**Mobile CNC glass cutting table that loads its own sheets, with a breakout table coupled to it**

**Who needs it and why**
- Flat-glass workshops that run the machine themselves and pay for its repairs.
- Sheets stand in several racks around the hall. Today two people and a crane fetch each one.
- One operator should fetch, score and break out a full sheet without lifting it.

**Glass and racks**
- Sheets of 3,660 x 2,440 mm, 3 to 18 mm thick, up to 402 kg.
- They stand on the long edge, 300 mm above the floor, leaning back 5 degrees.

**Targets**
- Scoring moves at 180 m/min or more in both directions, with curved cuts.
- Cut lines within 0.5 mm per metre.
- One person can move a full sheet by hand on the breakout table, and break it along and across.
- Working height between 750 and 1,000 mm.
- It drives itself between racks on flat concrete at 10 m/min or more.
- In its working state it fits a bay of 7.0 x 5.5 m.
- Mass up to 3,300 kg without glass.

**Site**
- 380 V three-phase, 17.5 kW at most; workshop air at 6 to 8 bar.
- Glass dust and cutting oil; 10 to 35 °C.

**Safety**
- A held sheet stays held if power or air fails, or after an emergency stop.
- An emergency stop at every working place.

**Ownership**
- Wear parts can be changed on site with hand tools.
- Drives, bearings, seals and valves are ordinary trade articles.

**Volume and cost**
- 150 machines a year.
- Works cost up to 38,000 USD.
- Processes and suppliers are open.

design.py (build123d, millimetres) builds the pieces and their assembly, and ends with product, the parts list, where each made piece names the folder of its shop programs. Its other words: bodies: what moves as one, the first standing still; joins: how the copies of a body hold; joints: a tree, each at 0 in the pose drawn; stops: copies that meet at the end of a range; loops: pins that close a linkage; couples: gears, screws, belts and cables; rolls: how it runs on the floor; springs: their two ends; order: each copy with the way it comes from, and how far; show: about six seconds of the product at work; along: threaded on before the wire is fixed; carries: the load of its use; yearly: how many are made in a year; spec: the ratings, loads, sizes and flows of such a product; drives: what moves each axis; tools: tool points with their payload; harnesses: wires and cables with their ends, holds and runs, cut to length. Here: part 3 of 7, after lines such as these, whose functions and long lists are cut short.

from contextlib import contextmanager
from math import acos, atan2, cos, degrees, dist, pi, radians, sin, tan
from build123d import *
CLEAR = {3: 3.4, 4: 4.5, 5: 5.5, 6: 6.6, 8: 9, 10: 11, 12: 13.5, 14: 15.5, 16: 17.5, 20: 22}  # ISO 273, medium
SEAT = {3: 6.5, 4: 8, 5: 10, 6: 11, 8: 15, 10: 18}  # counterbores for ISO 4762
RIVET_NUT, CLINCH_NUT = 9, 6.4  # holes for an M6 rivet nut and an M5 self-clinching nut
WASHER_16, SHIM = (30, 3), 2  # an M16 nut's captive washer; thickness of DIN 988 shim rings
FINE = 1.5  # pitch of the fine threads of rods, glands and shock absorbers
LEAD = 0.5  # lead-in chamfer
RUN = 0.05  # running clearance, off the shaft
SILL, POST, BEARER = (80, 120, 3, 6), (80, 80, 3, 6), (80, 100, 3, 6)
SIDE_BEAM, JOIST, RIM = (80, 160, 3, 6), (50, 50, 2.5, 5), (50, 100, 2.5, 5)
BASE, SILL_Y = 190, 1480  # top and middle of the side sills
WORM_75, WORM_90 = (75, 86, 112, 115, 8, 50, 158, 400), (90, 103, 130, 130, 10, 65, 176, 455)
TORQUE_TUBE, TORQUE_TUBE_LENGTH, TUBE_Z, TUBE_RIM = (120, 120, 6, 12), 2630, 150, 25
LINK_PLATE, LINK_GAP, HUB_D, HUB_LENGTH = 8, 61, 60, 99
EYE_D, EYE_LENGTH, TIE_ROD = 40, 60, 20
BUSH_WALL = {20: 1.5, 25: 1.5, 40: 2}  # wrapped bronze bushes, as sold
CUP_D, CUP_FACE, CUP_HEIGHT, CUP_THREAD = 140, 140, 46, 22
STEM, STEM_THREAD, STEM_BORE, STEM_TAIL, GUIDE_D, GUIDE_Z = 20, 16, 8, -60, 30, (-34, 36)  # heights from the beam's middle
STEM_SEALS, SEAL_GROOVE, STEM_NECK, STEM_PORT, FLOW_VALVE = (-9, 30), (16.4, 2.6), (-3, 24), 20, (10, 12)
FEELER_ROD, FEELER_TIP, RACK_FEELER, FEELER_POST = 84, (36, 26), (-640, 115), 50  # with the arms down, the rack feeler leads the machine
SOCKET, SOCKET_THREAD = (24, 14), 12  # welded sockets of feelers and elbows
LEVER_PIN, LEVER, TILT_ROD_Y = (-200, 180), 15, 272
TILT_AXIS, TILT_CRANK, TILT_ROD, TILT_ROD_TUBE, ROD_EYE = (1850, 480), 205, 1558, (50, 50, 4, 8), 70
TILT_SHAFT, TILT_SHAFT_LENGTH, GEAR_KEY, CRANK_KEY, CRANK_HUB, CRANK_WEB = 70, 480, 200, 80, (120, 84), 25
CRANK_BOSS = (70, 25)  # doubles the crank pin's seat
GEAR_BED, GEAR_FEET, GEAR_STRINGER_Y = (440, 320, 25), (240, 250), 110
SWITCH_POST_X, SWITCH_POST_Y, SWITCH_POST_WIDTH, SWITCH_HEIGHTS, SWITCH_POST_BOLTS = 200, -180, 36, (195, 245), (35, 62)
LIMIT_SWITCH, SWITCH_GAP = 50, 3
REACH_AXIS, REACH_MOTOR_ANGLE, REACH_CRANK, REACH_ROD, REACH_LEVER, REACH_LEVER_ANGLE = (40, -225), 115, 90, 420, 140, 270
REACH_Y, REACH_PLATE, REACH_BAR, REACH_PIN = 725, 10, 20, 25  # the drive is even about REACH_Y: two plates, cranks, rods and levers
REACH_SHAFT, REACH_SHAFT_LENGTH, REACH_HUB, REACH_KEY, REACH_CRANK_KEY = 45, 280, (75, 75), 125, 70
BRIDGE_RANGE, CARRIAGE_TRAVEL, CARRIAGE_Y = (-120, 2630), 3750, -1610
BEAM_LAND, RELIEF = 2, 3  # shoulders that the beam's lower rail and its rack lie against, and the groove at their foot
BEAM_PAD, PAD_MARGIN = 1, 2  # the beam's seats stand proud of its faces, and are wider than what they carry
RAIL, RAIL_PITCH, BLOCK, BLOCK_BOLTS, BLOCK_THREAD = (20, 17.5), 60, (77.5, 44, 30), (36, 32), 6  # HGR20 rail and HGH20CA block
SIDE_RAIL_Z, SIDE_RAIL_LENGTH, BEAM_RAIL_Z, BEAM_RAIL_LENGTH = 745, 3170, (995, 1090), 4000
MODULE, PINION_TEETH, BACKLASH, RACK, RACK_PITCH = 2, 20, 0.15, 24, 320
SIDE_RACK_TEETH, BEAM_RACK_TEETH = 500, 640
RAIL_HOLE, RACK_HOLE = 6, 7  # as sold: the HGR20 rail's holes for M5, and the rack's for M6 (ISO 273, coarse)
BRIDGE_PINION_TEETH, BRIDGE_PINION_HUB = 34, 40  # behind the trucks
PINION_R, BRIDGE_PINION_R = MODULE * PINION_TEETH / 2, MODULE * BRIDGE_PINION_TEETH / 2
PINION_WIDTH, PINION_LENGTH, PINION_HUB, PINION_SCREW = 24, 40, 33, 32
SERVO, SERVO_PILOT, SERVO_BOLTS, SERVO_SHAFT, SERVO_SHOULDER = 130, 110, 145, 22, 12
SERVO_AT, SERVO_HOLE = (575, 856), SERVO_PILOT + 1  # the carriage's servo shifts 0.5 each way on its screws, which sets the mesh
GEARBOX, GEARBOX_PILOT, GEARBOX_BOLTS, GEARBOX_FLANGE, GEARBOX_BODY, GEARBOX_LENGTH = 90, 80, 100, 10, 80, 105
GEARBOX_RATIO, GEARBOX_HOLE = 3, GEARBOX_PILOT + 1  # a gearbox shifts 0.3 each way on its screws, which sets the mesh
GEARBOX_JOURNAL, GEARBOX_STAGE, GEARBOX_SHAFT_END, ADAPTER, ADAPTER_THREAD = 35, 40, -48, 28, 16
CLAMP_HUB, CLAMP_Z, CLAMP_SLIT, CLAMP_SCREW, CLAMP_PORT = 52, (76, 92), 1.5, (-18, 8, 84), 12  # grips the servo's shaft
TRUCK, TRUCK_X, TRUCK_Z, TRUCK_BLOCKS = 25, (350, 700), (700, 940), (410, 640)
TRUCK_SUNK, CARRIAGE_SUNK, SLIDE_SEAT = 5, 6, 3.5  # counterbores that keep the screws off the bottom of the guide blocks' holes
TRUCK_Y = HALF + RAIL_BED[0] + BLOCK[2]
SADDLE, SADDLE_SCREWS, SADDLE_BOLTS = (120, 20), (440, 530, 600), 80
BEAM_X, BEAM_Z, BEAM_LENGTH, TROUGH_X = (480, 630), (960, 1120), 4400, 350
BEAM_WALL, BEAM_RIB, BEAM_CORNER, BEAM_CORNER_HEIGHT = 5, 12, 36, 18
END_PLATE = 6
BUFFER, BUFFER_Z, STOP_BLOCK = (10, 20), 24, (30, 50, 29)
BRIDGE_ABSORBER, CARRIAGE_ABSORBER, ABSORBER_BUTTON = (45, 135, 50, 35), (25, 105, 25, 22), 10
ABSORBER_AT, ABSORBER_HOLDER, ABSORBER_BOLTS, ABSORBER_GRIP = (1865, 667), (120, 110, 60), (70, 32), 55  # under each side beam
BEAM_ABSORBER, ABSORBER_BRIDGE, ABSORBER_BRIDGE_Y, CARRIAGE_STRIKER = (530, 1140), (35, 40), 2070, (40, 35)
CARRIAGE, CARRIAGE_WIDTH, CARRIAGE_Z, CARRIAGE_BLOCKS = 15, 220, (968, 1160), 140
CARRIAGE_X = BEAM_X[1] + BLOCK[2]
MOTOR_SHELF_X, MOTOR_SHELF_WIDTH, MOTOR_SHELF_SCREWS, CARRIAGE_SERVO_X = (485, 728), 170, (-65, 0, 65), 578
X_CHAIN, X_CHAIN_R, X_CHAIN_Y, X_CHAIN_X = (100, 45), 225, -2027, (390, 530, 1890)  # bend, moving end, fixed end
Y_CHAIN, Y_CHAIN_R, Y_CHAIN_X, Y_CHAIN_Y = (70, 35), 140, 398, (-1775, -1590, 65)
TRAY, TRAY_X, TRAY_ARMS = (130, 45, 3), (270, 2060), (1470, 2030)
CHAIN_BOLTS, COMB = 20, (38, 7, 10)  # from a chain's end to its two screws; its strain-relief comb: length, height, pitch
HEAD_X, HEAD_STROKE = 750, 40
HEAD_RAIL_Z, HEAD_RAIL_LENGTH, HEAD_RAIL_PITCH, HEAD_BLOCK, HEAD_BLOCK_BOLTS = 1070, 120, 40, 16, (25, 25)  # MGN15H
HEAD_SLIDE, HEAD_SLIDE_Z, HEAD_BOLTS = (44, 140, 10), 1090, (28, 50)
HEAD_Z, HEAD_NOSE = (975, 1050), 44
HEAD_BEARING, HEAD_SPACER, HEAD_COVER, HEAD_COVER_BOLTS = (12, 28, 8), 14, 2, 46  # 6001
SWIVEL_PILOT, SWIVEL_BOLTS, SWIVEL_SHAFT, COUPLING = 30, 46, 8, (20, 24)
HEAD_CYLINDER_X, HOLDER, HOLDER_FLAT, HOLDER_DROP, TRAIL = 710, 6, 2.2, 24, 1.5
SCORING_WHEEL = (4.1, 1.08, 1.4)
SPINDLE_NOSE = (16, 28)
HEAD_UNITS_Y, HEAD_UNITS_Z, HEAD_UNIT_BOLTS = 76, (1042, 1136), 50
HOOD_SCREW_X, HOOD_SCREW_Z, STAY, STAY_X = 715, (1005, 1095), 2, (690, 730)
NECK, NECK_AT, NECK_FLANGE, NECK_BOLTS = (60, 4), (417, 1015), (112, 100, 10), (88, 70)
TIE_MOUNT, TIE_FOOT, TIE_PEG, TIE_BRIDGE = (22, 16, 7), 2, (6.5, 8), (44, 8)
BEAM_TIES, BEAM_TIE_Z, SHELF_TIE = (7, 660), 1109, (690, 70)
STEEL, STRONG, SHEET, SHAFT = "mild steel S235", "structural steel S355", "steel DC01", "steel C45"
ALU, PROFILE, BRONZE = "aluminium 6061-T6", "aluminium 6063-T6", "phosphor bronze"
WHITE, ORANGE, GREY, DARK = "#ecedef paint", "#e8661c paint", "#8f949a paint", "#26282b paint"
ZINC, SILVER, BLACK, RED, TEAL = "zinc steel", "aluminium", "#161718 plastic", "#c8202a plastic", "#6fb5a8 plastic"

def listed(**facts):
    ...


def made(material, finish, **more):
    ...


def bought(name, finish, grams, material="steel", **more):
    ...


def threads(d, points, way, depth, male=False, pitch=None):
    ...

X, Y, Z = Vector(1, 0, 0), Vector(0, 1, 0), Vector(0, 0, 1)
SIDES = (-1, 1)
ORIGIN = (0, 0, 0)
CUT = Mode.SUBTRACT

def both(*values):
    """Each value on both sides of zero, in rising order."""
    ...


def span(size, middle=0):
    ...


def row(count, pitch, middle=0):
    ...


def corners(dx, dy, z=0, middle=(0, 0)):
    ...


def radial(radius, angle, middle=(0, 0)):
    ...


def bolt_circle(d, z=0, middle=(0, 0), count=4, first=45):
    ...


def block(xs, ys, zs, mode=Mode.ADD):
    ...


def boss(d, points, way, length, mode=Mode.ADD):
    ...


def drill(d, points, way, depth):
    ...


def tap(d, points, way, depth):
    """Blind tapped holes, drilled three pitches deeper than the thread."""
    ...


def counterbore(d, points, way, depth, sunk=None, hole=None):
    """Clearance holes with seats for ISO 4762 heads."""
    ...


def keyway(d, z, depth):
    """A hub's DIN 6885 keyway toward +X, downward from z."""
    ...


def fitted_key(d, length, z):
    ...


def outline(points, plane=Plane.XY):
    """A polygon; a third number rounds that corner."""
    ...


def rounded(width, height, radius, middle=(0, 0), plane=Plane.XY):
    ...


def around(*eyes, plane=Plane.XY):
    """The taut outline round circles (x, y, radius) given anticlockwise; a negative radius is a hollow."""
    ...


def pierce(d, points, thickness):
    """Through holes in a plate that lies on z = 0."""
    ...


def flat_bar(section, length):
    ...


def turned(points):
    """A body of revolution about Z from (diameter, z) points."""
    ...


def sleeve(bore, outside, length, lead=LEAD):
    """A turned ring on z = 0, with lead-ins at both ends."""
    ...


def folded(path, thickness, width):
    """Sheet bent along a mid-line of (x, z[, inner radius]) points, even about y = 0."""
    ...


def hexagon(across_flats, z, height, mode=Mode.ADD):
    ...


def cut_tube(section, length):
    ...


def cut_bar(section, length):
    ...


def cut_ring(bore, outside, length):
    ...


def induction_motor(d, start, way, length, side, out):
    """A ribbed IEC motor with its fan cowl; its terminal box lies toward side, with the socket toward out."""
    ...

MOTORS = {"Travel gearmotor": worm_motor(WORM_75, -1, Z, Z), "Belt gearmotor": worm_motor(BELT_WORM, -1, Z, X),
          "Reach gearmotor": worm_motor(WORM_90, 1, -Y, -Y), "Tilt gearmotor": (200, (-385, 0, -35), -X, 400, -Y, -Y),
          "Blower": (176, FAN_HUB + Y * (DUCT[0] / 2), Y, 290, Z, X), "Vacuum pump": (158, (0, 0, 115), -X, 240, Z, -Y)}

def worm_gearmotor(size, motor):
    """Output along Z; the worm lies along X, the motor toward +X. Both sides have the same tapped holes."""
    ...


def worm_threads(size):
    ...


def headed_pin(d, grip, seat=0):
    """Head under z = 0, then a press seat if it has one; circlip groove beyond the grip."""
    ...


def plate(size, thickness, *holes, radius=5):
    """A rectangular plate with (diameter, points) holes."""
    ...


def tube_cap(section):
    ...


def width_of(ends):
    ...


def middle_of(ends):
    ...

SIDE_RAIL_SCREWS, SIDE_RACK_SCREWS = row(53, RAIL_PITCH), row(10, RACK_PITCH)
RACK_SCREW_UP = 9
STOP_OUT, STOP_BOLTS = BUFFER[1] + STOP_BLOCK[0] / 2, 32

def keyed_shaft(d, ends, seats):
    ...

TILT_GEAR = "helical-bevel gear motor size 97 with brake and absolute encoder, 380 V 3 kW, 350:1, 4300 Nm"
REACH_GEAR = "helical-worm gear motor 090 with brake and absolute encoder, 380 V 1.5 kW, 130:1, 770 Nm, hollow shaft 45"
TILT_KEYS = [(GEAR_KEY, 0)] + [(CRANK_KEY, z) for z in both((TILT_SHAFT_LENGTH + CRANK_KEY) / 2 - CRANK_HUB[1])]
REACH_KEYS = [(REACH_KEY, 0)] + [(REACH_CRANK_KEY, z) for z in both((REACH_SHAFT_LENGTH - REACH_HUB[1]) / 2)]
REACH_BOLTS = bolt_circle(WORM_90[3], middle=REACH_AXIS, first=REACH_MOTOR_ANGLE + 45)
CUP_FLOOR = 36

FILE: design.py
@bought("suction cup 140, nitrile on an aluminium plate, M16 female", "black rubber", 410, "aluminium",
        threads=threads(STEM_THREAD, [(0, 0, 4)], Z, CUP_THREAD - 3) + threads(FLOW_VALVE[0], [(0, 0, CUP_FLOOR)], -Z, FLOW_VALVE[1], pitch=1))
def make_suction_cup():
    d, seat = STEM_THREAD, CUP_FLOOR - FLOW_VALVE[1]
    with BuildPart() as cup:
        turned([(d, 4), (d + 0.5, 4), (d + 0.5, 0), (40, 0), (44, 8), (CUP_D - 30, 10), (CUP_D - 18, 16), (CUP_D - 18, 26), (CUP_D - 26, 30),
                (CUP_D, CUP_HEIGHT - 3), (CUP_D, CUP_HEIGHT), (CUP_D - 8, CUP_HEIGHT), (CUP_D - 40, CUP_FLOOR), (FLOW_VALVE[0], CUP_FLOOR),
                (FLOW_VALVE[0], seat), (STEM_BORE, seat), (STEM_BORE, CUP_THREAD + 1), (d, CUP_THREAD + 1)])
    return cup.part


@bought("screw-in flow check valve M10 x 1 for a suction cup, with 0.5 bleed", "brass", 5, "brass",
        threads=threads(FLOW_VALVE[0], [ORIGIN], Z, FLOW_VALVE[1], male=True, pitch=1))
def make_flow_valve():
    """The rush of air into an uncovered or torn cup shuts it, so the other cups keep their vacuum. Its ball isn't drawn."""
    d, length = FLOW_VALVE
    with BuildPart() as valve:
        boss(d, [ORIGIN], Z, length)
        pierce(4, [ORIGIN], length)
        hexagon(5, length - 3, 3, CUT)
    return valve.part


@bought("feeler limit switch 24 V with spring rod, M12 x 1", "stainless steel", 90,
        threads=threads(12, [ORIGIN], -Z, SOCKET_THREAD, male=True, pitch=1) + threads(6, [(0, 0, FEELER_ROD)], Z, 12, male=True))
def make_feeler_switch():
    """Its rod yields to the glass, but is drawn in one with the case."""
    with BuildPart() as switch:
        turned([(0, -SOCKET_THREAD), (12, -SOCKET_THREAD), (12, 0), (18, 0), (18, 36), (8, 40), (8, FEELER_ROD), (6, FEELER_ROD),
                (6, FEELER_ROD + 12), (0, FEELER_ROD + 12)])
        hexagon(19, 0, 6)
    return switch.part


@made("acetal (POM)", RED)
def make_feeler_tip():
    """Tapped from z = 0."""
    d, length = FEELER_TIP
    with BuildPart() as tip:
        turned([(0, 0), (d - 10, 0), (d, -5), (d, 5 - length), (d - 10, -length), (0, -length)])
        tap(6, [ORIGIN], -Z, 14)
    return tip.part


@bought("push-in elbow with sealing ring, M12 x 1 to hose 10", BLACK, 40, "brass",
        threads=threads(12, [ORIGIN], -Z, SOCKET_THREAD, male=True, pitch=1))
def make_vacuum_elbow():
    with BuildPart() as elbow:
        boss(12, [ORIGIN], -Z, SOCKET_THREAD)
        boss(20, [ORIGIN], Z, 27)
        boss(18, [(0, 0, 16)], X, 26)
        drill(8, [(0, 0, -SOCKET_THREAD)], Z, SOCKET_THREAD + 21)
        drill(7, [(0, 0, 16)], X, 26)
    return elbow.part


@made(STEEL, WHITE)
def make_gear_bed():
    with BuildPart() as bed:
        extrude(rounded(*GEAR_BED[:2], 10), amount=GEAR_BED[2])
        extrude(rounded(GEAR_BED[0] - 120, 130, 20), amount=GEAR_BED[2], mode=CUT)
        pierce(20, corners(*GEAR_FEET), GEAR_BED[2])
        pierce(6, [(x, SWITCH_POST_Y + y) for x in both(SWITCH_POST_X) for y in SWITCH_POST_BOLTS], GEAR_BED[2])
    return bed.part


SWITCH_POST = 4
SWITCH_POST_PATH = [(SWITCH_POST_BOLTS[1] + 14, SWITCH_POST / 2), (0, SWITCH_POST / 2), (0, SWITCH_HEIGHTS[1] + 20)]


@made(STEEL, WHITE)
def make_switch_post():
    with BuildPart() as post:
        folded(SWITCH_POST_PATH, SWITCH_POST, SWITCH_POST_WIDTH)
        pierce(CLEAR[6], [(x, 0) for x in SWITCH_POST_BOLTS], SWITCH_POST)
        drill(12, [(-SWITCH_POST / 2, 0, z) for z in SWITCH_HEIGHTS], X, SWITCH_POST)
    return post.part


@bought("inductive proximity switch M12 x 1 x 50, 24 V, with lead", "stainless steel", 25,
        threads=threads(12, [ORIGIN], Z, LIMIT_SWITCH, male=True, pitch=1))
def make_limit_sensor():
    with BuildPart() as sensor:
        boss(12, [ORIGIN], Z, LIMIT_SWITCH)
    return sensor.part


GEAR_HEIGHT, GEAR_FOOT = TILT_AXIS[1] - BASE - GEAR_BED[2], 36


@bought(TILT_GEAR, "#46607a paint", 175000, "cast iron")
def make_tilt_gearmotor():
    """Output along Y, motor toward -X."""
    with BuildPart() as case:
        extrude(outline([(165, -GEAR_HEIGHT), (165, 150, 110), (-215, 150, 60), (-215, -GEAR_HEIGHT)], Plane.XZ), amount=100, both=True)
        block(span(320), span(300), (-GEAR_HEIGHT, GEAR_FOOT - GEAR_HEIGHT))
        boss(190, [(0, -150, 0)], Y, 300)
        boss(190, [(-215, 0, -35)], -X, 170)
        induction_motor(*MOTORS["Tilt gearmotor"])
        drill(95.2, [(0, -150, 0)], Y, 300)
        drill(CLEAR[20], corners(*GEAR_FEET, -GEAR_HEIGHT), Z, GEAR_FOOT)
    return case.part


@bought(TILT_GEAR, "steel", 8000)
def make_tilt_output():
    half = TILT_SHAFT_LENGTH / 2 - CRANK_HUB[1]
    with BuildPart() as output:
        turned([(TILT_SHAFT, -half), (95, -half), (95, half), (TILT_SHAFT, half)])
        keyway(TILT_SHAFT, half, 2 * half)
    return output.part


@made("alloy steel 42CrMo4", "blackened steel")
def make_tilt_shaft():
    return keyed_shaft(TILT_SHAFT, span(TILT_SHAFT_LENGTH), TILT_KEYS)


@made(STRONG, GREY)
def make_crank_hub():
    with BuildPart() as hub:
        sleeve(TILT_SHAFT + RUN, *CRANK_HUB)  # the shaft is ground bar as sold
        keyway(TILT_SHAFT, CRANK_HUB[1], CRANK_HUB[1])
        drill(12, [(-CRANK_HUB[0] / 2, 0, 25)], X, CRANK_HUB[0] / 2)
    return hub.part


@made(STRONG, GREY)
def make_crank_web():
    with BuildPart() as web:
        extrude(around((0, 0, 85), (TILT_CRANK, 0, 45)), amount=CRANK_WEB)
        pierce(CRANK_HUB[0], [ORIGIN], CRANK_WEB)
        pierce(40, [(TILT_CRANK, 0)], CRANK_WEB)
    return web.part


@made(STRONG, GREY)
def make_crank_boss():
    return cut_ring(40, *CRANK_BOSS)


CRANK_SEAT = CRANK_BOSS[1] + CRANK_WEB


@made(SHAFT, ZINC)
def make_crank_pin():
    """Pressed in from behind through boss and web; its head keeps it from working out."""
    return headed_pin(40, CRANK_SEAT + SHIM + EYE_LENGTH + 0.2, seat=CRANK_SEAT - 1)


@made(STRONG, WHITE)
def make_tilt_rod():
    return cut_tube(TILT_ROD_TUBE, TILT_ROD - ROD_EYE)


@made(STRONG, WHITE)
def make_rod_eye():
    """A square block, which takes the rod's tube on one side."""
    with BuildPart() as eye:
        block(span(ROD_EYE), span(ROD_EYE), (0, EYE_LENGTH))
        pierce(40 + 2 * BUSH_WALL[40], [ORIGIN], EYE_LENGTH)
    return eye.part


@made(SHAFT, ZINC)
def make_lever_pin():
    return headed_pin(40, LINK_GAP + 2 * LEVER + 0.2, seat=LEVER - 1)


@made(STRONG, WHITE)
def make_reach_plate():
    """One on each side of the gear case, so the rods' force stays in their planes; it is welded to three faces of the torque tube."""
    half, (x, z) = TORQUE_TUBE[0] / 2, REACH_AXIS
    low, high, corner = TUBE_Z - half, TUBE_Z, TORQUE_TUBE[3]
    with BuildPart() as mount:
        extrude(outline([(-half, high), (-half - TUBE_RIM, high, 10), (-half - TUBE_RIM, low - TUBE_RIM, 30), (-20, -20, 80), (x - 85, z + 40, 60),
                         (x - 85, z - 85, 70), (x + 85, z - 85, 70), (x + 85, low - TUBE_RIM, 80), (half + TUBE_RIM, high, 10), (half, high),
                         (half, low, corner), (-half, low, corner)]), amount=REACH_PLATE)
        pierce(REACH_HUB[0] + 6, [REACH_AXIS], REACH_PLATE)
        pierce(CLEAR[10], REACH_BOLTS, REACH_PLATE)
    return mount.part


@bought(REACH_GEAR, GREY, 35000, "aluminium", threads=worm_threads(WORM_90))
def make_reach_gearmotor():
    return worm_gearmotor(WORM_90, MOTORS["Reach gearmotor"])


@bought(REACH_GEAR, "steel", 2200)
def make_reach_output():
    half = REACH_SHAFT_LENGTH / 2 - REACH_HUB[1]
    with BuildPart() as output:
        turned([(REACH_SHAFT, -half), (WORM_90[5], -half), (WORM_90[5], half), (REACH_SHAFT, half)])
        keyway(REACH_SHAFT, half, 2 * half)
    return output.part


@made(SHAFT, "blackened steel")
def make_reach_shaft():
    return keyed_shaft(REACH_SHAFT, span(REACH_SHAFT_LENGTH), REACH_KEYS)


REACH_HUB_SCREW = (REACH_HUB[1] + REACH_PLATE - REACH_BAR) / 2


@made(STRONG, GREY)
def make_reach_hub():
    d, length = REACH_HUB
    with BuildPart() as hub:
        sleeve(REACH_SHAFT + RUN, d, length)  # the shaft is ground bar as sold
        keyway(REACH_SHAFT, length, length)
        drill(10, [(-d / 2, 0, REACH_HUB_SCREW)], X, d / 2)
    return hub.part


def reach_bar(length, first, second):
    """A flat link between two eyes (hole, outer radius)."""
    with BuildPart() as bar:
        extrude(around((0, 0, first[1]), (length, 0, second[1])), amount=REACH_BAR)
        pierce(first[0], [ORIGIN], REACH_BAR)
        pierce(second[0], [(length, 0)], REACH_BAR)
    return bar.part


@made(STRONG, GREY)
def make_reach_crank():
    return reach_bar(REACH_CRANK, (REACH_HUB[0] + 0.3, 54), (REACH_PIN, 26))


@made(STRONG, GREY)
def make_reach_lever():
    return reach_bar(REACH_LEVER, (HUB_D + 0.3, 44), (REACH_PIN, 24))


@made(STRONG, ZINC)
def make_reach_rod():
    eye = (REACH_PIN + 2 * BUSH_WALL[REACH_PIN], 24)
    return reach_bar(REACH_ROD, eye, eye)


@made(SHAFT, ZINC)
def make_reach_pin():
    return headed_pin(REACH_PIN, 2 * REACH_BAR + SHIM + 0.2, seat=REACH_BAR - 1)


# ---------------------------------------------------------------- Guides, racks and servos
GUIDE = "profile rail guide size 20"
BEAM_RAIL_SCREWS, BEAM_RACK_SCREWS = row(67, RAIL_PITCH), row(13, RACK_PITCH)
BEAM_RACK_X = CARRIAGE_SERVO_X + PINION_R - MODULE + RACK  # the rack's back
BEAM_LAND_Z = (BEAM_RAIL_Z[0] + RAIL[0] / 2, BEAM_RAIL_Z[1] - RAIL[0] / 2 - 2)  # the upper rail is set from the lower one
ABSORBER_SCREWS = (BEAM_X[0] + 18, BEAM_RACK_X - 14)
BEAM_PORT_X = span(width_of(BEAM_X) - BEAM_CORNER, middle_of(BEAM_X))
BEAM_PORTS = [(x, z) for x in BEAM_PORT_X for z in span(width_of(BEAM_Z) - BEAM_CORNER_HEIGHT, middle_of(BEAM_Z))]
SADDLE_Y = TRUCK_Y + TRUCK / 2
TROUGH_FLOOR = BEAM_Z[0] + BEAM_WALL
TROUGH_HOLE, TROUGH_HOLES = 48, ((453, -2110), (385, 2080))
HOME_SWITCH, HOME_DOG, DOG_LENGTH = (460, 785), (10, 16), 40
OIL_PORT, OIL_PORT_X = 4, (TRUCK_BLOCKS[1] - 32, TRUCK_BLOCKS[0] + 32)  # through the near and the far truck into a block's top port


def profile_rail(length, screws):
    """Along X, on z = 0."""
    width, height = RAIL
    with BuildPart() as rail:
        half = [(width / 2, 0), (width / 2, 5), (width / 2 - 3, 8), (width / 2 - 3, 10), (width / 2, 13), (width / 2, height - 2),
                (width / 2 - 2, height)]
        extrude(outline(half + [(-y, z) for y, z in half[::-1]], Plane.YZ), amount=length / 2, both=True)
        counterbore(5, [(x, 0, height) for x in screws], -Z, height, sunk=8.5, hole=RAIL_HOLE)
    return rail.part


@bought(GUIDE, "steel", 6900)
def make_side_rail():
    return profile_rail(SIDE_RAIL_LENGTH, SIDE_RAIL_SCREWS)


@bought(GUIDE, "steel", 8800)
def make_beam_rail():
    return profile_rail(BEAM_RAIL_LENGTH, BEAM_RAIL_SCREWS)


@bought(GUIDE, "steel", 300, threads=threads(5, corners(*BLOCK_BOLTS, BLOCK[2]), -Z, BLOCK_THREAD))
def make_guide_block():
    side = RAIL[0] / 2 + RUN
    with BuildPart() as runner:
        block(span(BLOCK[0]), span(BLOCK[1]), (4.6, BLOCK[2]))
        half = [(side, 0), (side, 5.1), (side - 3, 8.1), (side - 3, 9.95), (side, 12.95), (side, RAIL[1] + RUN)]
        extrude(outline(half + [(-y, z) for y, z in half[::-1]], Plane.YZ), amount=BLOCK[0], both=True, mode=CUT)
        drill(5, corners(*BLOCK_BOLTS, BLOCK[2]), -Z, BLOCK_THREAD)
    return runner.part


def rack(teeth, screws):
    """Along X with its back on y = 0 and its teeth toward +Y; it lies on z = 0."""
    pitch, slope, line = pi * MODULE, tan(radians(20)), RACK - MODULE
    gap = [(side * (pitch / 4 + height * slope), line + height) for side,
           height in ((-1, MODULE), (-1, -1.25 * MODULE), (1, -1.25 * MODULE), (1, MODULE))]
    ends = span(teeth * pitch)
    edge = [(ends[0], 0), (ends[1], 0), (ends[1], RACK), *[(x + dx, y) for x in row(teeth, pitch) for dx, y in gap][::-1], (ends[0], RACK)]
    with BuildPart() as bar:
        extrude(Face(Wire.make_polygon(edge)), amount=RACK, clean=False)
        counterbore(6, [(x, RACK_SCREW_UP, RACK) for x in screws], -Z, RACK, sunk=9, hole=RACK_HOLE)
    return bar.part


@bought("ground rack, module 2, 24 x 24 x 3142", "steel", 12800)
def make_side_rack():
    return rack(SIDE_RACK_TEETH, SIDE_RACK_SCREWS)


@bought("ground rack, module 2, 24 x 24 x 4021", "steel", 16400)
def make_beam_rack():
    return rack(BEAM_RACK_TEETH, BEAM_RACK_SCREWS)


def rack_pinion(teeth, hub):
    """Involute teeth from z = 0, one of them on +X, with the hub above."""
    pitch_r = MODULE * teeth / 2
    base, root, tip = pitch_r * cos(radians(20)), pitch_r - 1.25 * MODULE, pitch_r + MODULE

    def half_angle(radius):
        unwound = [tan(a) - a for a in (radians(20), acos(min(base / radius, 1)))]
        return degrees((pi * MODULE / 2 - BACKLASH) / (2 * pitch_r) + unwound[0] - unwound[1])

    radii = [base + (tip - base) * (k / 5) ** 1.5 for k in range(6)]
    step = 360 / teeth
    with BuildPart() as pinion:
        with BuildSketch():
            with BuildLine():
                for middle in (k * step for k in range(teeth)):
                    for side in SIDES:
                        flank = [radial(r, middle + side * half_angle(r)) for r in radii]
                        Spline(flank)
                        Line(radial(root, middle + side * half_angle(base)), flank[0])
                    CenterArc(ORIGIN, tip, middle - half_angle(tip), 2 * half_angle(tip))
                    CenterArc(ORIGIN, root, middle + half_angle(base), step - 2 * half_angle(base))
            make_face()
        extrude(amount=PINION_WIDTH)
        boss(hub, [ORIGIN], Z, PINION_LENGTH)
        pierce(SERVO_SHAFT, [ORIGIN], PINION_LENGTH)
        chamfer(pinion.edges().group_by(Axis.Z)[-1], LEAD)
        keyway(SERVO_SHAFT, PINION_LENGTH, PINION_LENGTH)
        drill(5, [(-hub / 2, 0, PINION_SCREW)], X, hub / 2)
    return pinion.part


@made("alloy steel 42CrMo4", "blackened steel")
def make_pinion():
    return rack_pinion(PINION_TEETH, PINION_HUB)


@made("alloy steel 42CrMo4", "blackened steel")
def make_bridge_pinion():
    return rack_pinion(BRIDGE_PINION_TEETH, BRIDGE_PINION_HUB)


BRIDGE_SERVO = "AC servo motor 130, 380 V 1.8 kW, 11.5 Nm, with absolute encoder"  # 1500 rpm rated, 3000 at most
CARRIAGE_SERVO = "AC servo motor 130, 380 V 0.85 kW, 5.4 Nm, with absolute encoder"
SERVO_LENGTHS, SERVO_FLANGE, SOCKET_OUT, SOCKET_SIDE = (171, 137), 12, 82, 20


def servo_sockets(length):
    """Heights of the power and the encoder socket."""
    return length - 70, length - 20


def servo(length, hand):
    """Flange face on z = 0, shaft toward -Z; angled sockets on the +X side look toward hand times Y."""
    with BuildPart() as motor:
        extrude(rounded(SERVO, SERVO, 10), amount=SERVO_FLANGE)
        with BuildSketch() as stack:
            Rectangle(SERVO, SERVO)
            chamfer(stack.vertices(), 40)
        extrude(amount=length - 40)
        boss(104, [ORIGIN], Z, length)
        chamfer(motor.edges().sort_by(Axis.Z)[-1], 5)
        boss(SERVO_PILOT - 0.03, [ORIGIN], -Z, 6)
        for z in servo_sockets(length):
            block((45, SOCKET_OUT + 12), span(26), span(26, z))
            boss(23, [(SOCKET_OUT, 0, z)], Y * hand, SOCKET_SIDE)
        pierce(CLEAR[8], bolt_circle(SERVO_BOLTS), SERVO_FLANGE)
        drill(28.2, [(0, 0, -6)], Z, 86)
    return motor.part


SERVO_SHAFT_END = -SERVO_SHOULDER - PINION_LENGTH + 2


def servo_rotor():
    with BuildPart() as rotor:
        turned([(0, 79.8), (28, 79.8), (28, -SERVO_SHOULDER), (SERVO_SHAFT, -SERVO_SHOULDER), (SERVO_SHAFT, SERVO_SHAFT_END), (0, SERVO_SHAFT_END)])
        fitted_key(SERVO_SHAFT, 32, (SERVO_SHAFT_END - SERVO_SHOULDER) / 2)
    return rotor.part


@bought(BRIDGE_SERVO, DARK, 8000)
def make_bridge_servo():
    return servo(SERVO_LENGTHS[0], -1)


@bought(BRIDGE_SERVO, "steel", 560)
def make_bridge_rotor():
    return servo_rotor()


@bought(CARRIAGE_SERVO, DARK, 5000)
def make_carriage_servo():
    return servo(SERVO_LENGTHS[1], 1)


@bought(CARRIAGE_SERVO, "steel", 560)
def make_carriage_rotor():
    return servo_rotor()


BRIDGE_GEARBOX = f"planetary gearbox 90, {GEARBOX_RATIO}:1, 130 Nm, 5 arcmin, output bearings 3.2 kN radial, with adapter for a 130 servo"
ADAPTER_HOLES, CLAMP_PORT_AT = bolt_circle(SERVO_BOLTS, GEARBOX_LENGTH), (CLAMP_SCREW[0], SERVO / 2, CLAMP_SCREW[2])


@bought(BRIDGE_GEARBOX, SILVER, 3200, threads=threads(8, ADAPTER_HOLES, -Z, ADAPTER_THREAD))
def make_bridge_gearbox():
    """Output flange on z = 0, shaft toward -Z; the adapter takes the servo's pilot and screws. Gears and bearings aren't drawn."""
    with BuildPart() as case:
        extrude(rounded(GEARBOX, GEARBOX, 8), amount=GEARBOX_FLANGE)
        boss(GEARBOX_PILOT - 0.03, [ORIGIN], -Z, GEARBOX_FLANGE)
        chamfer(case.edges().sort_by(Axis.Z)[0], 1)
        boss(GEARBOX_BODY, [ORIGIN], Z, GEARBOX_LENGTH)
        extrude(rounded(SERVO, SERVO, 10, plane=Plane.XY.offset(GEARBOX_LENGTH - ADAPTER)), amount=ADAPTER)
        drill(SERVO_PILOT, [(0, 0, GEARBOX_LENGTH)], -Z, 7)
        chamfer(case.faces().sort_by(Axis.Z)[-1].inner_wires().edges(), LEAD)
        drill(CLAMP_HUB + 8, [(0, 0, CLAMP_Z[0] - 2)], Z, GEARBOX_LENGTH)
        drill(GEARBOX_JOURNAL + 0.2, [(0, 0, -GEARBOX_FLANGE)], Z, GEARBOX_LENGTH)
        drill(CLAMP_PORT, [CLAMP_PORT_AT], -Y, SERVO / 2)
        drill(8, ADAPTER_HOLES, -Z, ADAPTER_THREAD)
        pierce(CLEAR[6], bolt_circle(GEARBOX_BOLTS), GEARBOX_FLANGE)
    return case.part


@bought(BRIDGE_GEARBOX, "steel", 600)
def make_gearbox_output():
    with BuildPart() as shaft:
        turned([(0, GEARBOX_STAGE), (GEARBOX_JOURNAL, GEARBOX_STAGE), (GEARBOX_JOURNAL, -SERVO_SHOULDER), (SERVO_SHAFT, -SERVO_SHOULDER),
                (SERVO_SHAFT, GEARBOX_SHAFT_END + LEAD), (SERVO_SHAFT - 2 * LEAD, GEARBOX_SHAFT_END), (0, GEARBOX_SHAFT_END)])
        fitted_key(SERVO_SHAFT, 32, (GEARBOX_SHAFT_END - SERVO_SHOULDER) / 2)
    return shaft.part


CLAMP_THREAD_AT = (CLAMP_SCREW[0], -CLAMP_SLIT / 2, CLAMP_SCREW[2])


@bought(BRIDGE_GEARBOX, "steel", 400, threads=threads(6, [CLAMP_THREAD_AT], -Y, 15))
def make_gearbox_input():
    """The sun's shaft; its keyed hub is slit toward -X, and a screw draws it shut on the servo's shaft."""
    (low, top), sun, floor = CLAMP_Z, GEARBOX_STAGE + 2 * RUN, GEARBOX_LENGTH + SERVO_SHAFT_END - 2
    with BuildPart() as hub:
        turned([(0, sun), (GEARBOX_JOURNAL, sun), (GEARBOX_JOURNAL, low), (CLAMP_HUB, low), (CLAMP_HUB, top), (SERVO_SHAFT + 2 * LEAD, top),
                (SERVO_SHAFT, top - LEAD), (SERVO_SHAFT, floor), (0, floor)])
        keyway(SERVO_SHAFT, top, top - floor)
        block((-CLAMP_HUB / 2, 0), span(CLAMP_SLIT), (floor, top), CUT)
        drill(SEAT[6], [CLAMP_SCREW], Y, CLAMP_HUB / 2)
        drill(CLEAR[6], [CLAMP_SCREW], -Y, CLAMP_SCREW[1])
        drill(6, [CLAMP_THREAD_AT], -Y, CLAMP_HUB / 2)
    return hub.part


@bought("blanking plug for a 12 hole, as it comes with the gearbox", "black rubber", 1, "rubber NBR")
def make_gearbox_plug():
    with BuildPart() as plug:
        turned([(0, -8), (CLAMP_PORT - 2, -8), (CLAMP_PORT, -7), (CLAMP_PORT, 0), (CLAMP_PORT + 2, 0), (CLAMP_PORT + 2, 1.5), (0, 1.5)])
    return plug.part


@made(ALU, SILVER)
def make_stop_block():
    """Its buffer faces -X."""
    length, width, height = STOP_BLOCK
    with BuildPart() as stop:
        extrude(rounded(length, width, 3), amount=height)
        counterbore(8, [(0, y, height) for y in span(STOP_BOLTS)], -Z, height, sunk=10)
        tap(6, [(-length / 2, 0, BUFFER_Z)], X, 12)
    return stop.part


@bought("polyurethane buffer 10 x 20 with M6 stud", RED, 10, "TPU", threads=threads(6, [ORIGIN], -Z, 10, male=True))
def make_buffer():
    with BuildPart() as buffer:
        turned([(0, -10), (6, -10), (6, 0), (BUFFER[0], 0), (BUFFER[0], BUFFER[1] - 2), (BUFFER[0] - 3, BUFFER[1]), (0, BUFFER[1])])
    return buffer.part


def shock_absorber(size, grip):
    """Its tail is on z = 0, and its lock ring beyond the grip. Ring and extended rod are drawn in one with the body."""
    d, length, stroke, button = size
    ring, rod, tip = grip + 0.2 * d, d / 3, length + stroke
    with BuildPart() as absorber:
        turned([(0, 0), (d, 0), (d, grip), (d + 10, grip), (d + 10, ring), (d, ring), (d, length), (rod, length), (rod, tip), (button, tip),
                (button, tip + ABSORBER_BUTTON), (0, tip + ABSORBER_BUTTON)])
    return absorber.part


CARRIAGE_ABSORBER_Y = (CARRIAGE_TRAVEL + MOTOR_SHELF_WIDTH) / 2 + sum(CARRIAGE_ABSORBER[1:3]) + ABSORBER_BUTTON  # its tail
CARRIAGE_ABSORBER_GRIP = CARRIAGE_ABSORBER_Y - ABSORBER_BRIDGE_Y + ABSORBER_BRIDGE[0] / 2


@bought("hydraulic shock absorber M45 x 1.5, stroke 50, high-energy type, 1350 J, with lock ring", "blackened steel", 1400,
        threads=threads(BRIDGE_ABSORBER[0], [ORIGIN], Z, ABSORBER_GRIP, male=True, pitch=FINE))
def make_bridge_absorber():
    return shock_absorber(BRIDGE_ABSORBER, ABSORBER_GRIP)


@bought("hydraulic shock absorber M25 x 1.5, stroke 25, 130 J, with lock ring", "blackened steel", 300,
        threads=threads(CARRIAGE_ABSORBER[0], [ORIGIN], Z, CARRIAGE_ABSORBER_GRIP, male=True, pitch=FINE))
def make_carriage_absorber():
    return shock_absorber(CARRIAGE_ABSORBER, CARRIAGE_ABSORBER_GRIP)


HOLDER_BORE = (-ABSORBER_HOLDER[0] / 2, ABSORBER_AT[0] - TRUCK_Y + ABSORBER_HOLDER[1] / 2, 0)


@made(ALU, SILVER, threads=threads(BRIDGE_ABSORBER[0], [HOLDER_BORE], X, ABSORBER_HOLDER[0], pitch=FINE))
def make_absorber_holder():
    """Takes two absorbers back to back; its +Y face is screwed to the truck."""
    length, width, _ = ABSORBER_HOLDER
    with BuildPart() as holder:
        flat_bar(ABSORBER_HOLDER[1:], length)
        drill(BRIDGE_ABSORBER[0], [HOLDER_BORE], X, length)
        tap(10, [(x, width / 2, z) for x, z, _ in corners(*ABSORBER_BOLTS)], -Y, 24)
    return holder.part


ABSORBER_BRIDGE_X = (BEAM_X[0] + 2, BEAM_RACK_X - 2)

BRIDGE_BORE = (BEAM_ABSORBER[0] - middle_of(ABSORBER_BRIDGE_X), -ABSORBER_BRIDGE[0] / 2, BEAM_ABSORBER[1] - BEAM_Z[1] - ABSORBER_BRIDGE[1] / 2)


@made(ALU, SILVER, threads=threads(CARRIAGE_ABSORBER[0], [BRIDGE_BORE], Y, ABSORBER_BRIDGE[0], pitch=FINE))
def make_absorber_bridge():
    width, height = ABSORBER_BRIDGE
    with BuildPart() as holder:
        flat_bar(ABSORBER_BRIDGE, width_of(ABSORBER_BRIDGE_X))
        drill(CARRIAGE_ABSORBER[0], [BRIDGE_BORE], Y, width)
        drill(CLEAR[8], [(x - middle_of(ABSORBER_BRIDGE_X), 0, height / 2) for x in ABSORBER_SCREWS], -Z, height)
    return holder.part


STRIKER_SCREWS = [(BEAM_ABSORBER[0], y) for y in span(MOTOR_SHELF_WIDTH - 20)]


@made(ALU, SILVER)
def make_carriage_striker():
    with BuildPart() as striker:
        flat_bar(CARRIAGE_STRIKER, MOTOR_SHELF_WIDTH)
        tap(6, [(y, 0, CARRIAGE_STRIKER[1] / 2) for _, y in STRIKER_SCREWS], -Z, 18)
    return striker.part


@bought("inductive proximity switch M12 x 1, 24 V", "stainless steel", 30, threads=threads(12, [ORIGIN], Z, 70, male=True, pitch=1))
def make_home_switch():
    with BuildPart() as switch:
        boss(12, [ORIGIN], Z, 70)
    return switch.part


@made(STEEL, WHITE)
def make_home_dog():
    return cut_bar(HOME_DOG, DOG_LENGTH)


def energy_chain(links, radius, ends, pitch, towed):
    width, height = links
    length, z = (ends[1] - ends[0], radius) if towed else (ends[2] - ends[0], -radius)
    gaps = [Pos(k * pitch, 0, z) for k in range(int((length - 5) / pitch))]

    def band(half):
        outer, inner = radius + half, radius - half
        return outline([(length, outer), (-outer, outer, outer - 0.5), (-outer, -outer, outer - 0.5), (length, -outer), (length, -inner),
                        (-inner, -inner, inner - 0.5), (-inner, inner, inner - 0.5), (length, inner)], Plane.XZ)

    turns = round(pi * radius / pitch)
    gaps += [Rot(0, -180 * k / turns, 0) * Pos(0, 0, radius) for k in range(1, turns - 2) if towed]
    feet = [(length - CHAIN_BOLTS, y, z - height / 2) for y in span(width - 26)]
    with BuildPart() as chain:
        extrude(band(height / 2), amount=width / 2, both=True)
        extrude(band(height / 2 - 4), amount=width / 2 - 7, both=True, mode=CUT)
        split(bisect_by=Plane.XY.offset(height / 2 - radius + 0.2 * towed), keep=Keep.TOP if towed else Keep.BOTTOM)
        with Locations(*gaps):
            Box(pitch / 2, width - 14, height + 6, mode=CUT)
        floor = z - height / 2
        block((length, length + 10), span(width), (floor, floor + COMB[1]))
        for y in row(2 * (width // (2 * COMB[2])) - 1, COMB[2]):
            block((length, length + COMB[0]), span(5, y), (floor + 3, floor + COMB[1]))
            block((length + COMB[0] - 3, length + COMB[0]), span(8, y), (floor + 3, floor + COMB[1]))
        drill(CLEAR[5], feet, Z, 4)
        drill(11, [Vector(p) + Z * 4 for p in feet], Z, height)
    return chain.part


BRIDGE_CHAIN, CARRIAGE_CHAIN = "energy chain 45 x 100, radius 225", "energy chain 35 x 70, radius 140"


@bought(BRIDGE_CHAIN, BLACK, 2000, "PA6")
def make_bridge_chain():
    return energy_chain(X_CHAIN, X_CHAIN_R, X_CHAIN_X, 70, towed=False)


@bought(BRIDGE_CHAIN, BLACK, 1000, "PA6")
def make_bridge_chain_bend():
    return energy_chain(X_CHAIN, X_CHAIN_R, X_CHAIN_X, 70, towed=True)


@bought(CARRIAGE_CHAIN, BLACK, 1750, "PA6")
def make_carriage_chain():
    return energy_chain(Y_CHAIN, Y_CHAIN_R, Y_CHAIN_Y, 56, towed=False)


@bought(CARRIAGE_CHAIN, BLACK, 550, "PA6")
def make_carriage_chain_bend():
    return energy_chain(Y_CHAIN, Y_CHAIN_R, Y_CHAIN_Y, 56, towed=True)


TRAY_PATH = [(x, z) for x, zs in zip(span(TRAY[0] - TRAY[2]), ((TRAY[1], TRAY[2] / 2), (TRAY[2] / 2, TRAY[1]))) for z in zs]
X_CHAIN_Z = BASE + TRAY[2] + X_CHAIN[1] / 2 + X_CHAIN_R  # the bend's centre
Y_CHAIN_Z = TROUGH_FLOOR + Y_CHAIN[1] / 2 + Y_CHAIN_R
BRACKET = 3
# (y, z) from the truck's face, down and out under the chain's moving end
TOW_PATH = [(BRACKET / 2, TRUCK_Z[0] + 24), (BRACKET / 2, X_CHAIN_Z + X_CHAIN_R - X_CHAIN[1] / 2 - BRACKET / 2),
            (118, X_CHAIN_Z + X_CHAIN_R - X_CHAIN[1] / 2 - BRACKET / 2)]
TOW_WIDTH, TOW_BOLTS, TOW_Z = 80, 44, TRUCK_Z[0] + 12
# (x, z) from the motor shelf, up and back under the chain's moving end
HORN_PATH = [(MOTOR_SHELF_X[0] + 22, CARRIAGE_Z[1] + CARRIAGE + BRACKET / 2), (455, CARRIAGE_Z[1] + CARRIAGE + BRACKET / 2),
             (455, Y_CHAIN_Z + Y_CHAIN_R - Y_CHAIN[1] / 2 - BRACKET / 2),
             (Y_CHAIN_X - Y_CHAIN[0] / 2, Y_CHAIN_Z + Y_CHAIN_R - Y_CHAIN[1] / 2 - BRACKET / 2)]
HORN_X, HORN_Y = MOTOR_SHELF_X[0] + 11, Y_CHAIN_Y[1] - CARRIAGE_Y


@made(SHEET, WHITE)
def make_chain_tray():
    """Along Y, which lies along the table."""
    with BuildPart() as tray:
        folded(TRAY_PATH, TRAY[2], width_of(TRAY_X))
        pierce(CLEAR[5], [(x, X_CHAIN_X[2] - CHAIN_BOLTS - middle_of(TRAY_X)) for x in span(X_CHAIN[0] - 26)], TRAY[2])
    return tray.part


TRAY_ARM = -X_CHAIN_Y + TRAY[0] / 2 - SILL_Y - SILL[0] / 2


@made(STEEL, WHITE)
def make_tray_arm():
    return cut_tube(JOIST, TRAY_ARM)


@made(STEEL, WHITE)
def make_tray_arm_cap():
    return tube_cap(JOIST)


@made(SHEET, WHITE)
def make_tow_bracket():
    with BuildPart() as bracket:
        folded(TOW_PATH, BRACKET, TOW_WIDTH)
        drill(CLEAR[6], [(0, y, TOW_Z) for y in span(TOW_BOLTS)], X, BRACKET)
        drill(CLINCH_NUT, [(x, -CHAIN_BOLTS, TOW_PATH[1][1] - BRACKET / 2) for x in span(X_CHAIN[0] - 26, -X_CHAIN_Y - TRUCK_Y - TRUCK)], Z, BRACKET)
    return bracket.part


@made(SHEET, DARK)
def make_chain_horn():
    with BuildPart() as horn:
        folded(HORN_PATH, BRACKET, TOW_WIDTH)
        drill(CLEAR[6], [(HORN_X, y, HORN_PATH[0][1] - BRACKET / 2) for y in span(TOW_BOLTS)], Z, BRACKET)
        drill(CLINCH_NUT, [(x, -CHAIN_BOLTS, HORN_PATH[2][1] - BRACKET / 2) for x in span(Y_CHAIN[0] - 26, Y_CHAIN_X)], Z, BRACKET)
    return horn.part


# ---------------------------------------------------------------- Bridge
def beam_section(stock=0):
    """Outline and hollow of the extrusion, as (x, z): a box with ribs behind the rails, and the chain's trough at its back.

    The die leaves stock on the pads for the rails, the rack and the absorber bridges, and on the two shoulders.
    """
    (back, front), (low, high), wall = BEAM_X, BEAM_Z, BEAM_WALL
    left, right, floor, roof = back + BEAM_CORNER, front - BEAM_CORNER, low + BEAM_CORNER_HEIGHT, high - BEAM_CORNER_HEIGHT
    face, seat, top, pad = front - BEAM_PAD, front + stock, high - BEAM_PAD, high + stock
    lowest, highest = span(width_of(BEAM_RAIL_Z) + RAIL[0] + 2 * PAD_MARGIN, middle_of(BEAM_RAIL_Z))
    rail_shoulder, rack_shoulder, rack_pad = BEAM_LAND_Z[0] - stock, BEAM_RACK_X - stock, BEAM_RACK_X - RACK - PAD_MARGIN
    rail_relief, rack_relief = BEAM_LAND_Z[0] - RELIEF, BEAM_RACK_X - RELIEF
    rail_side = [(face, low), (face, lowest), (seat, lowest), (seat, rail_relief), (face, rail_relief), (face, rail_shoulder),
                 (front + BEAM_LAND, rail_shoulder), (front + BEAM_LAND, BEAM_LAND_Z[1]), (seat, BEAM_LAND_Z[1]), (seat, highest), (face, highest)]
    rack_side = [(face, high + BEAM_LAND), (rack_shoulder, high + BEAM_LAND), (rack_shoulder, top), (rack_relief, top), (rack_relief, pad),
                 (rack_pad, pad), (rack_pad, top), (left, top), (left, pad), (back, pad)]
    rim = [(TROUGH_X, low), *rail_side, *rack_side, (back, low + wall), (TROUGH_X + wall, low + wall), (TROUGH_X + wall, high), (TROUGH_X, high)]
    hollow = [(left, low + wall), (right, low + wall), (right, floor), (front - BEAM_RIB, floor), (front - BEAM_RIB, BEAM_RAIL_Z[0] + 10),
              (front - wall, BEAM_RAIL_Z[0] + 20), (front - wall, BEAM_RAIL_Z[1] - 20), (front - BEAM_RIB, BEAM_RAIL_Z[1] - 10),
              (front - BEAM_RIB, roof), (right, roof),
              (right, top - wall), (left, top - wall), (left, roof), (back + wall, roof), (back + wall, floor), (left, floor)]
    return rim, hollow


@made(PROFILE, WHITE)
def make_bridge_beam():
    """Its pads, its shoulders and the tapped holes for rails and rack are cut in one set-up on the portal mill."""
    rim, hollow = beam_section()
    front, (low, high) = BEAM_X[1], BEAM_Z
    with BuildPart() as beam:
        extrude(outline(rim, Plane.XZ), amount=BEAM_LENGTH / 2, both=True)
        extrude(outline(hollow, Plane.XZ), amount=BEAM_LENGTH / 2, both=True, mode=CUT)
        drill(5, [(front, y, z) for y in BEAM_RAIL_SCREWS for z in BEAM_RAIL_Z], -X, BEAM_RIB)
        drill(6, [(BEAM_RACK_X - RACK_SCREW_UP, y, high) for y in BEAM_RACK_SCREWS], -Z, BEAM_CORNER_HEIGHT)
        drill(8, [(x, y, high) for x in ABSORBER_SCREWS for y in both(ABSORBER_BRIDGE_Y)], -Z, BEAM_CORNER_HEIGHT)
        drill(8, [(x, y, low) for x in BEAM_PORT_X for y in both(*span(SADDLE_BOLTS, SADDLE_Y))], Z, BEAM_CORNER_HEIGHT)
        drill(CLINCH_NUT, [(x, Y_CHAIN_Y[2] - CHAIN_BOLTS, low) for x in span(Y_CHAIN[0] - 26, Y_CHAIN_X)], Z, BEAM_WALL)
        drill(TIE_PEG[0], [(BEAM_X[0], y, BEAM_TIE_Z) for y in row(*BEAM_TIES)], X, TIE_PEG[1] + 4)
        drill(TROUGH_HOLE, [(*p, low) for p in TROUGH_HOLES], Z, BEAM_WALL)
        for side in SIDES:
            tap(8, [(x, side * BEAM_LENGTH / 2, z) for x, z in BEAM_PORTS], Y * -side, 22)
    return beam.part


def end_plate(*holes):
    with BuildPart() as cover:
        extrude(rounded(BEAM_X[1] - TROUGH_X, width_of(BEAM_Z), 4, ((BEAM_X[1] + TROUGH_X) / 2, middle_of(BEAM_Z))), amount=END_PLATE)
        for d, points in ((CLEAR[8], BEAM_PORTS), *holes):
            pierce(d, points, END_PLATE)
    return cover.part


@made(STRONG, WHITE)
def make_near_end_plate():
    return end_plate((CLEAR[8], corners(*NECK_BOLTS, middle=NECK_AT)), (NECK[0] - 2 * NECK[1], [NECK_AT]))


@made(STRONG, WHITE)
def make_far_end_plate():
    return end_plate()


def truck(hand):
    """The outer face is up; hand is 1 on the near side and -1 on the far side."""
    def placed(points):
        return [(hand * p[0], *p[1:]) for p in points]
    (rear, front), (low, high) = TRUCK_X, TRUCK_Z
    (left, right), tip = span(ABSORBER_HOLDER[0], middle_of(TRUCK_BLOCKS)), ABSORBER_AT[1] - ABSORBER_HOLDER[2] / 2
    tongue = [(left, low, 12), (left, tip, 8), (right, tip, 8), (right, low, 12)]  # carries the shock absorbers
    with BuildPart() as side:
        extrude(outline(placed([(rear, low, 12), *tongue, (front, low, 12), (front, 790, 30), (650, high, 12), (410, high, 12), (rear, 790, 30)])),
                amount=TRUCK)
        pierce(GEARBOX_HOLE, placed([SERVO_AT]), TRUCK)
        pierce(6, placed(bolt_circle(GEARBOX_BOLTS, middle=SERVO_AT)), TRUCK)
        counterbore(5, placed([p for x in TRUCK_BLOCKS for p in corners(*BLOCK_BOLTS, TRUCK, (x, SIDE_RAIL_Z))]), -Z, TRUCK, sunk=TRUCK_SUNK)
        counterbore(10, placed(HOLDER_SCREWS), -Z, TRUCK)
        tap(8, placed([(x, high, TRUCK / 2) for x in SADDLE_SCREWS]), -Y, 22)
        pierce(12, placed([HOME_SWITCH]), TRUCK)
        pierce(OIL_PORT, placed([(OIL_PORT_X[hand < 0], SIDE_RAIL_Z)]), TRUCK)
        if hand > 0:
            pierce(6, [(x, TOW_Z) for x in span(TOW_BOLTS, X_CHAIN_X[1])], TRUCK)
    return side.part


HOLDER_SCREWS = corners(*ABSORBER_BOLTS, TRUCK, (middle_of(TRUCK_BLOCKS), ABSORBER_AT[1]))


@made(ALU, SILVER, threads=threads(12, [(*HOME_SWITCH, 0)], Z, TRUCK, pitch=1))
def make_near_truck():
    return truck(1)


@made(ALU, SILVER, threads=threads(12, [(-HOME_SWITCH[0], HOME_SWITCH[1], 0)], Z, TRUCK, pitch=1))
def make_far_truck():
    return truck(-1)


@made(ALU, SILVER)
def make_saddle():
    with BuildPart() as saddle:
        extrude(rounded(BEAM_X[1] - 410, SADDLE[0], 8, ((BEAM_X[1] + 410) / 2, 0)), amount=SADDLE[1])
        counterbore(8, [(x, 0, SADDLE[1]) for x in SADDLE_SCREWS], -Z, SADDLE[1])
        pierce(CLEAR[8], [(x, y) for x in BEAM_PORT_X for y in span(SADDLE_BOLTS)], SADDLE[1])
    return saddle.part


# ---------------------------------------------------------------- Carriage and scoring head
HEAD_GUIDE, HEAD_CYLINDER = "miniature rail guide MGN15H", "low-friction pneumatic cylinder 20 x 40, spring return 25 to 35 N"
SWIVEL_SERVO, SCORER = "servo motor 40, 48 V 100 W, 0.32 Nm, with absolute encoder", "diamond scoring wheel 4.1 x 1.08, 145 degrees, in its holder"
CARRIAGE_FACE = CARRIAGE_X + CARRIAGE
HEAD_BACK = CARRIAGE_FACE + HEAD_BLOCK + HEAD_SLIDE[2]
HEAD_RAIL_SCREWS = row(3, HEAD_RAIL_PITCH)
CARRIAGE_BLOCK_AT = [(y, z) for z in BEAM_RAIL_Z for y in span(CARRIAGE_BLOCKS)]
HEAD_UNITS = [(y, z) for z in HEAD_UNITS_Z for y in both(HEAD_UNITS_Y)]
BEARING_STACK = 2 * HEAD_BEARING[2] + HEAD_SPACER
COUPLING_Z = BEARING_STACK + 8


@made(ALU, SILVER)
def make_carriage_plate():
    """X along the bridge's length, Y up, the head's side on top."""
    with BuildPart() as carriage:
        extrude(rounded(CARRIAGE_WIDTH, width_of(CARRIAGE_Z), 6, (0, middle_of(CARRIAGE_Z))), amount=CARRIAGE)
        counterbore(5, [p for middle in CARRIAGE_BLOCK_AT for p in corners(*BLOCK_BOLTS, CARRIAGE, middle)], -Z, CARRIAGE, sunk=CARRIAGE_SUNK)
        pierce(3, [(0, HEAD_RAIL_Z + z) for z in HEAD_RAIL_SCREWS], CARRIAGE)
        pierce(4, [(x, z) for y, z in HEAD_UNITS for x in span(HEAD_UNIT_BOLTS, y)], CARRIAGE)
        tap(6, [(y, CARRIAGE_Z[1], CARRIAGE / 2) for y in MOTOR_SHELF_SCREWS], -Y, 14)
        for side in SIDES:
            tap(5, [(side * CARRIAGE_WIDTH / 2, z, CARRIAGE / 2) for z in HOOD_SCREW_Z], X * -side, 12)
    return carriage.part


@made(ALU, SILVER)
def make_motor_shelf():
    with BuildPart() as shelf:
        extrude(rounded(width_of(MOTOR_SHELF_X), MOTOR_SHELF_WIDTH, 10, (middle_of(MOTOR_SHELF_X), 0)), amount=CARRIAGE)
        pierce(SERVO_HOLE, [(CARRIAGE_SERVO_X, 0)], CARRIAGE)
        pierce(CLEAR[6], STRIKER_SCREWS, CARRIAGE)
        pierce(TIE_PEG[0], [SHELF_TIE], CARRIAGE)
        pierce(8, bolt_circle(SERVO_BOLTS, middle=(CARRIAGE_SERVO_X, 0)), CARRIAGE)
        counterbore(6, [(CARRIAGE_X + CARRIAGE / 2, y, CARRIAGE) for y in MOTOR_SHELF_SCREWS], -Z, CARRIAGE)
        pierce(6, [(HORN_X, y) for y in span(TOW_BOLTS, HORN_Y)], CARRIAGE)
        pierce(20, [(HEAD_CYLINDER_X, 0)], CARRIAGE)  # M20 x 1.5 for the cylinder's nose
    return shelf.part


@bought(HEAD_GUIDE, "steel", 160)
def make_head_rail():
    with BuildPart() as rail:
        block(span(HEAD_RAIL_LENGTH), span(15), (0, 10))
        for y in span(15):
            block(span(HEAD_RAIL_LENGTH), span(3, y), (6, 8), CUT)
        counterbore(3, [(x, 0, 10) for x in HEAD_RAIL_SCREWS], -Z, 10, sunk=4.5)
    return rail.part


@bought(HEAD_GUIDE, "steel", 90, threads=threads(3, corners(*HEAD_BLOCK_BOLTS, HEAD_BLOCK), -Z, 4))
def make_head_block():
    with BuildPart() as runner:
        block(span(59), span(32), (4, HEAD_BLOCK))
        block(span(59), span(15.1), (4, 10.05), CUT)
        for y in span(15.1):
            block(span(59), span(3, y), (6.05, 7.95))
        drill(3, corners(*HEAD_BLOCK_BOLTS, HEAD_BLOCK), -Z, 4)
    return runner.part


@made(ALU, SILVER)
def make_head_slide():
    """About the guide block's middle."""
    width, height, thickness = HEAD_SLIDE
    with BuildPart() as slide:
        extrude(rounded(width, height, 4, (0, HEAD_Z[0] + height / 2 - HEAD_SLIDE_Z)), amount=thickness)
        counterbore(3, corners(*HEAD_BLOCK_BOLTS, thickness), -Z, thickness, sunk=SLIDE_SEAT)
        pierce(CLEAR[5], corners(*HEAD_BOLTS, middle=(0, middle_of(HEAD_Z) - HEAD_SLIDE_Z)), thickness)
    return slide.part


@made(ALU, SILVER, threads=threads(8, [(HEAD_CYLINDER_X - HEAD_X, 0, width_of(HEAD_Z))], -Z, 16))
def make_head_body():
    """About the spindle, from its underside."""
    back, nose, height = HEAD_BACK - HEAD_X, HEAD_NOSE / 2, width_of(HEAD_Z)
    with BuildPart() as body:
        extrude(rounded(nose - back, HEAD_NOSE, 3, ((nose + back) / 2, 0)), amount=height)
        pierce(HEAD_BEARING[1] - 4, [ORIGIN], height)
        pierce(HEAD_BEARING[1], [ORIGIN], BEARING_STACK)
        drill(SWIVEL_PILOT, [(0, 0, height)], -Z, 4)
        tap(4, bolt_circle(SWIVEL_BOLTS, height, count=2), -Z, 10)
        tap(4, bolt_circle(HEAD_COVER_BOLTS, count=2), Z, 10)
        tap(8, [(HEAD_CYLINDER_X - HEAD_X, 0, height)], -Z, 16)
        tap(5, [(back, y, z) for y, z, _ in corners(*HEAD_BOLTS, middle=(0, height / 2))], X, 14)
        drill(6, [(nose, 0, COUPLING_Z + COUPLING_SCREWS[1][2])], -X, nose)  # reaches the coupling's screw
    return body.part


@made("stainless steel 304", "stainless steel")
def make_bearing_cover():
    return plate((HEAD_NOSE, HEAD_NOSE), HEAD_COVER, (HEAD_BEARING[1] - 4, [ORIGIN]), (CLEAR[4], bolt_circle(HEAD_COVER_BOLTS, count=2)))


@made("stainless steel 303", "stainless steel")
def make_spindle():
    """The bearings' shoulder is on z = 0."""
    (nose, drop), seat, top = SPINDLE_NOSE, HEAD_BEARING[0] + 0.01, COUPLING_Z + 11
    with BuildPart() as spindle:
        turned([(0, -drop), (nose - 1, -drop), (nose, LEAD - drop), (nose, 0), (seat, 0), (seat, BEARING_STACK), (seat - 1, BEARING_STACK + LEAD),
                (SWIVEL_SHAFT, BEARING_STACK + LEAD), (SWIVEL_SHAFT, top - LEAD), (SWIVEL_SHAFT - 1, top), (0, top)])
        drill(HOLDER, [(0, 0, -drop)], Z, 16)
        drill(4, [(nose / 2, 0, 7 - drop)], -X, nose / 2)
    return spindle.part


@listed(bought="BEARING 6001")
def make_spindle_bearing_inner():
    with BuildPart() as ring:
        turned([(HEAD_BEARING[0], 0), (17.1, 0), (17.1, HEAD_BEARING[2]), (HEAD_BEARING[0], HEAD_BEARING[2])])
    return ring.part


@listed(bought="BEARING 6001")
def make_spindle_bearing_outer():
    with BuildPart() as ring:
        turned([(17.2, 0), (HEAD_BEARING[1], 0), (HEAD_BEARING[1], HEAD_BEARING[2]), (17.2, HEAD_BEARING[2])])
    return ring.part


@made(ALU, SILVER)
def make_bearing_spacer():
    with BuildPart() as spacer:
        sleeve(HEAD_BEARING[1] - 5, HEAD_BEARING[1] - 0.1, HEAD_SPACER, lead=0.3)
    return spacer.part


COUPLING_SCREWS = [(COUPLING[0] / 2, 0, z) for z in (5, COUPLING[1] - 5)]


@bought("bellows coupling 20 x 24, bores 8", SILVER, 17, "aluminium", threads=threads(4, COUPLING_SCREWS, -X, 6))
def make_coupling():
    with BuildPart() as coupling:
        sleeve(SWIVEL_SHAFT, *COUPLING)
        drill(4, COUPLING_SCREWS, -X, COUPLING[0] / 2)
    return coupling.part


@bought(SWIVEL_SERVO, DARK, 400)
def make_swivel_servo():
    with BuildPart() as motor:
        extrude(rounded(40, 40, 3), amount=85)
        drill(10, bolt_circle(SWIVEL_BOLTS + 2, 5), Z, 80)
        pierce(CLEAR[4], bolt_circle(SWIVEL_BOLTS, count=2), 5)
        boss(SWIVEL_PILOT - 0.02, [ORIGIN], -Z, 2.5)
        drill(SWIVEL_SHAFT + 0.2, [(0, 0, -2.5)], Z, 42.5)
    return motor.part


@bought(SWIVEL_SERVO, "steel", 25)
def make_swivel_rotor():
    with BuildPart() as rotor:
        boss(SWIVEL_SHAFT, [(0, 0, -25)], Z, 64.8)
    return rotor.part


@bought(SCORER, "steel", 14)
def make_wheel_holder():
    """Its post goes up from z = 0, with a flat that the set screw squares to the spindle; the axle trails the swivel axis."""
    d, width, bore = SCORING_WHEEL
    with BuildPart() as holder:
        turned([(0, 14), (HOLDER - 0.02, 14), (HOLDER - 0.02, 0), (12, 0), (12, -14), (7, -HOLDER_DROP - 1.1), (0, -HOLDER_DROP - 1.1)])
        block(span(14), span(width + 0.06), (-HOLDER_DROP - 2, d / 2 + 0.5 - HOLDER_DROP), CUT)
        block((HOLDER_FLAT, HOLDER), span(HOLDER), (2, 14), CUT)
        boss(bore - RUN, [(-TRAIL, -1, -HOLDER_DROP)], Y, 2)
    return holder.part


@bought(SCORER, "blackened steel", 0.1)
def make_scoring_wheel():
    d, width, bore = SCORING_WHEEL
    with BuildPart() as wheel:
        turned([(bore, -width / 2), (d - 0.34, -width / 2), (d, 0), (d - 0.34, width / 2), (bore, width / 2)])
    return wheel.part
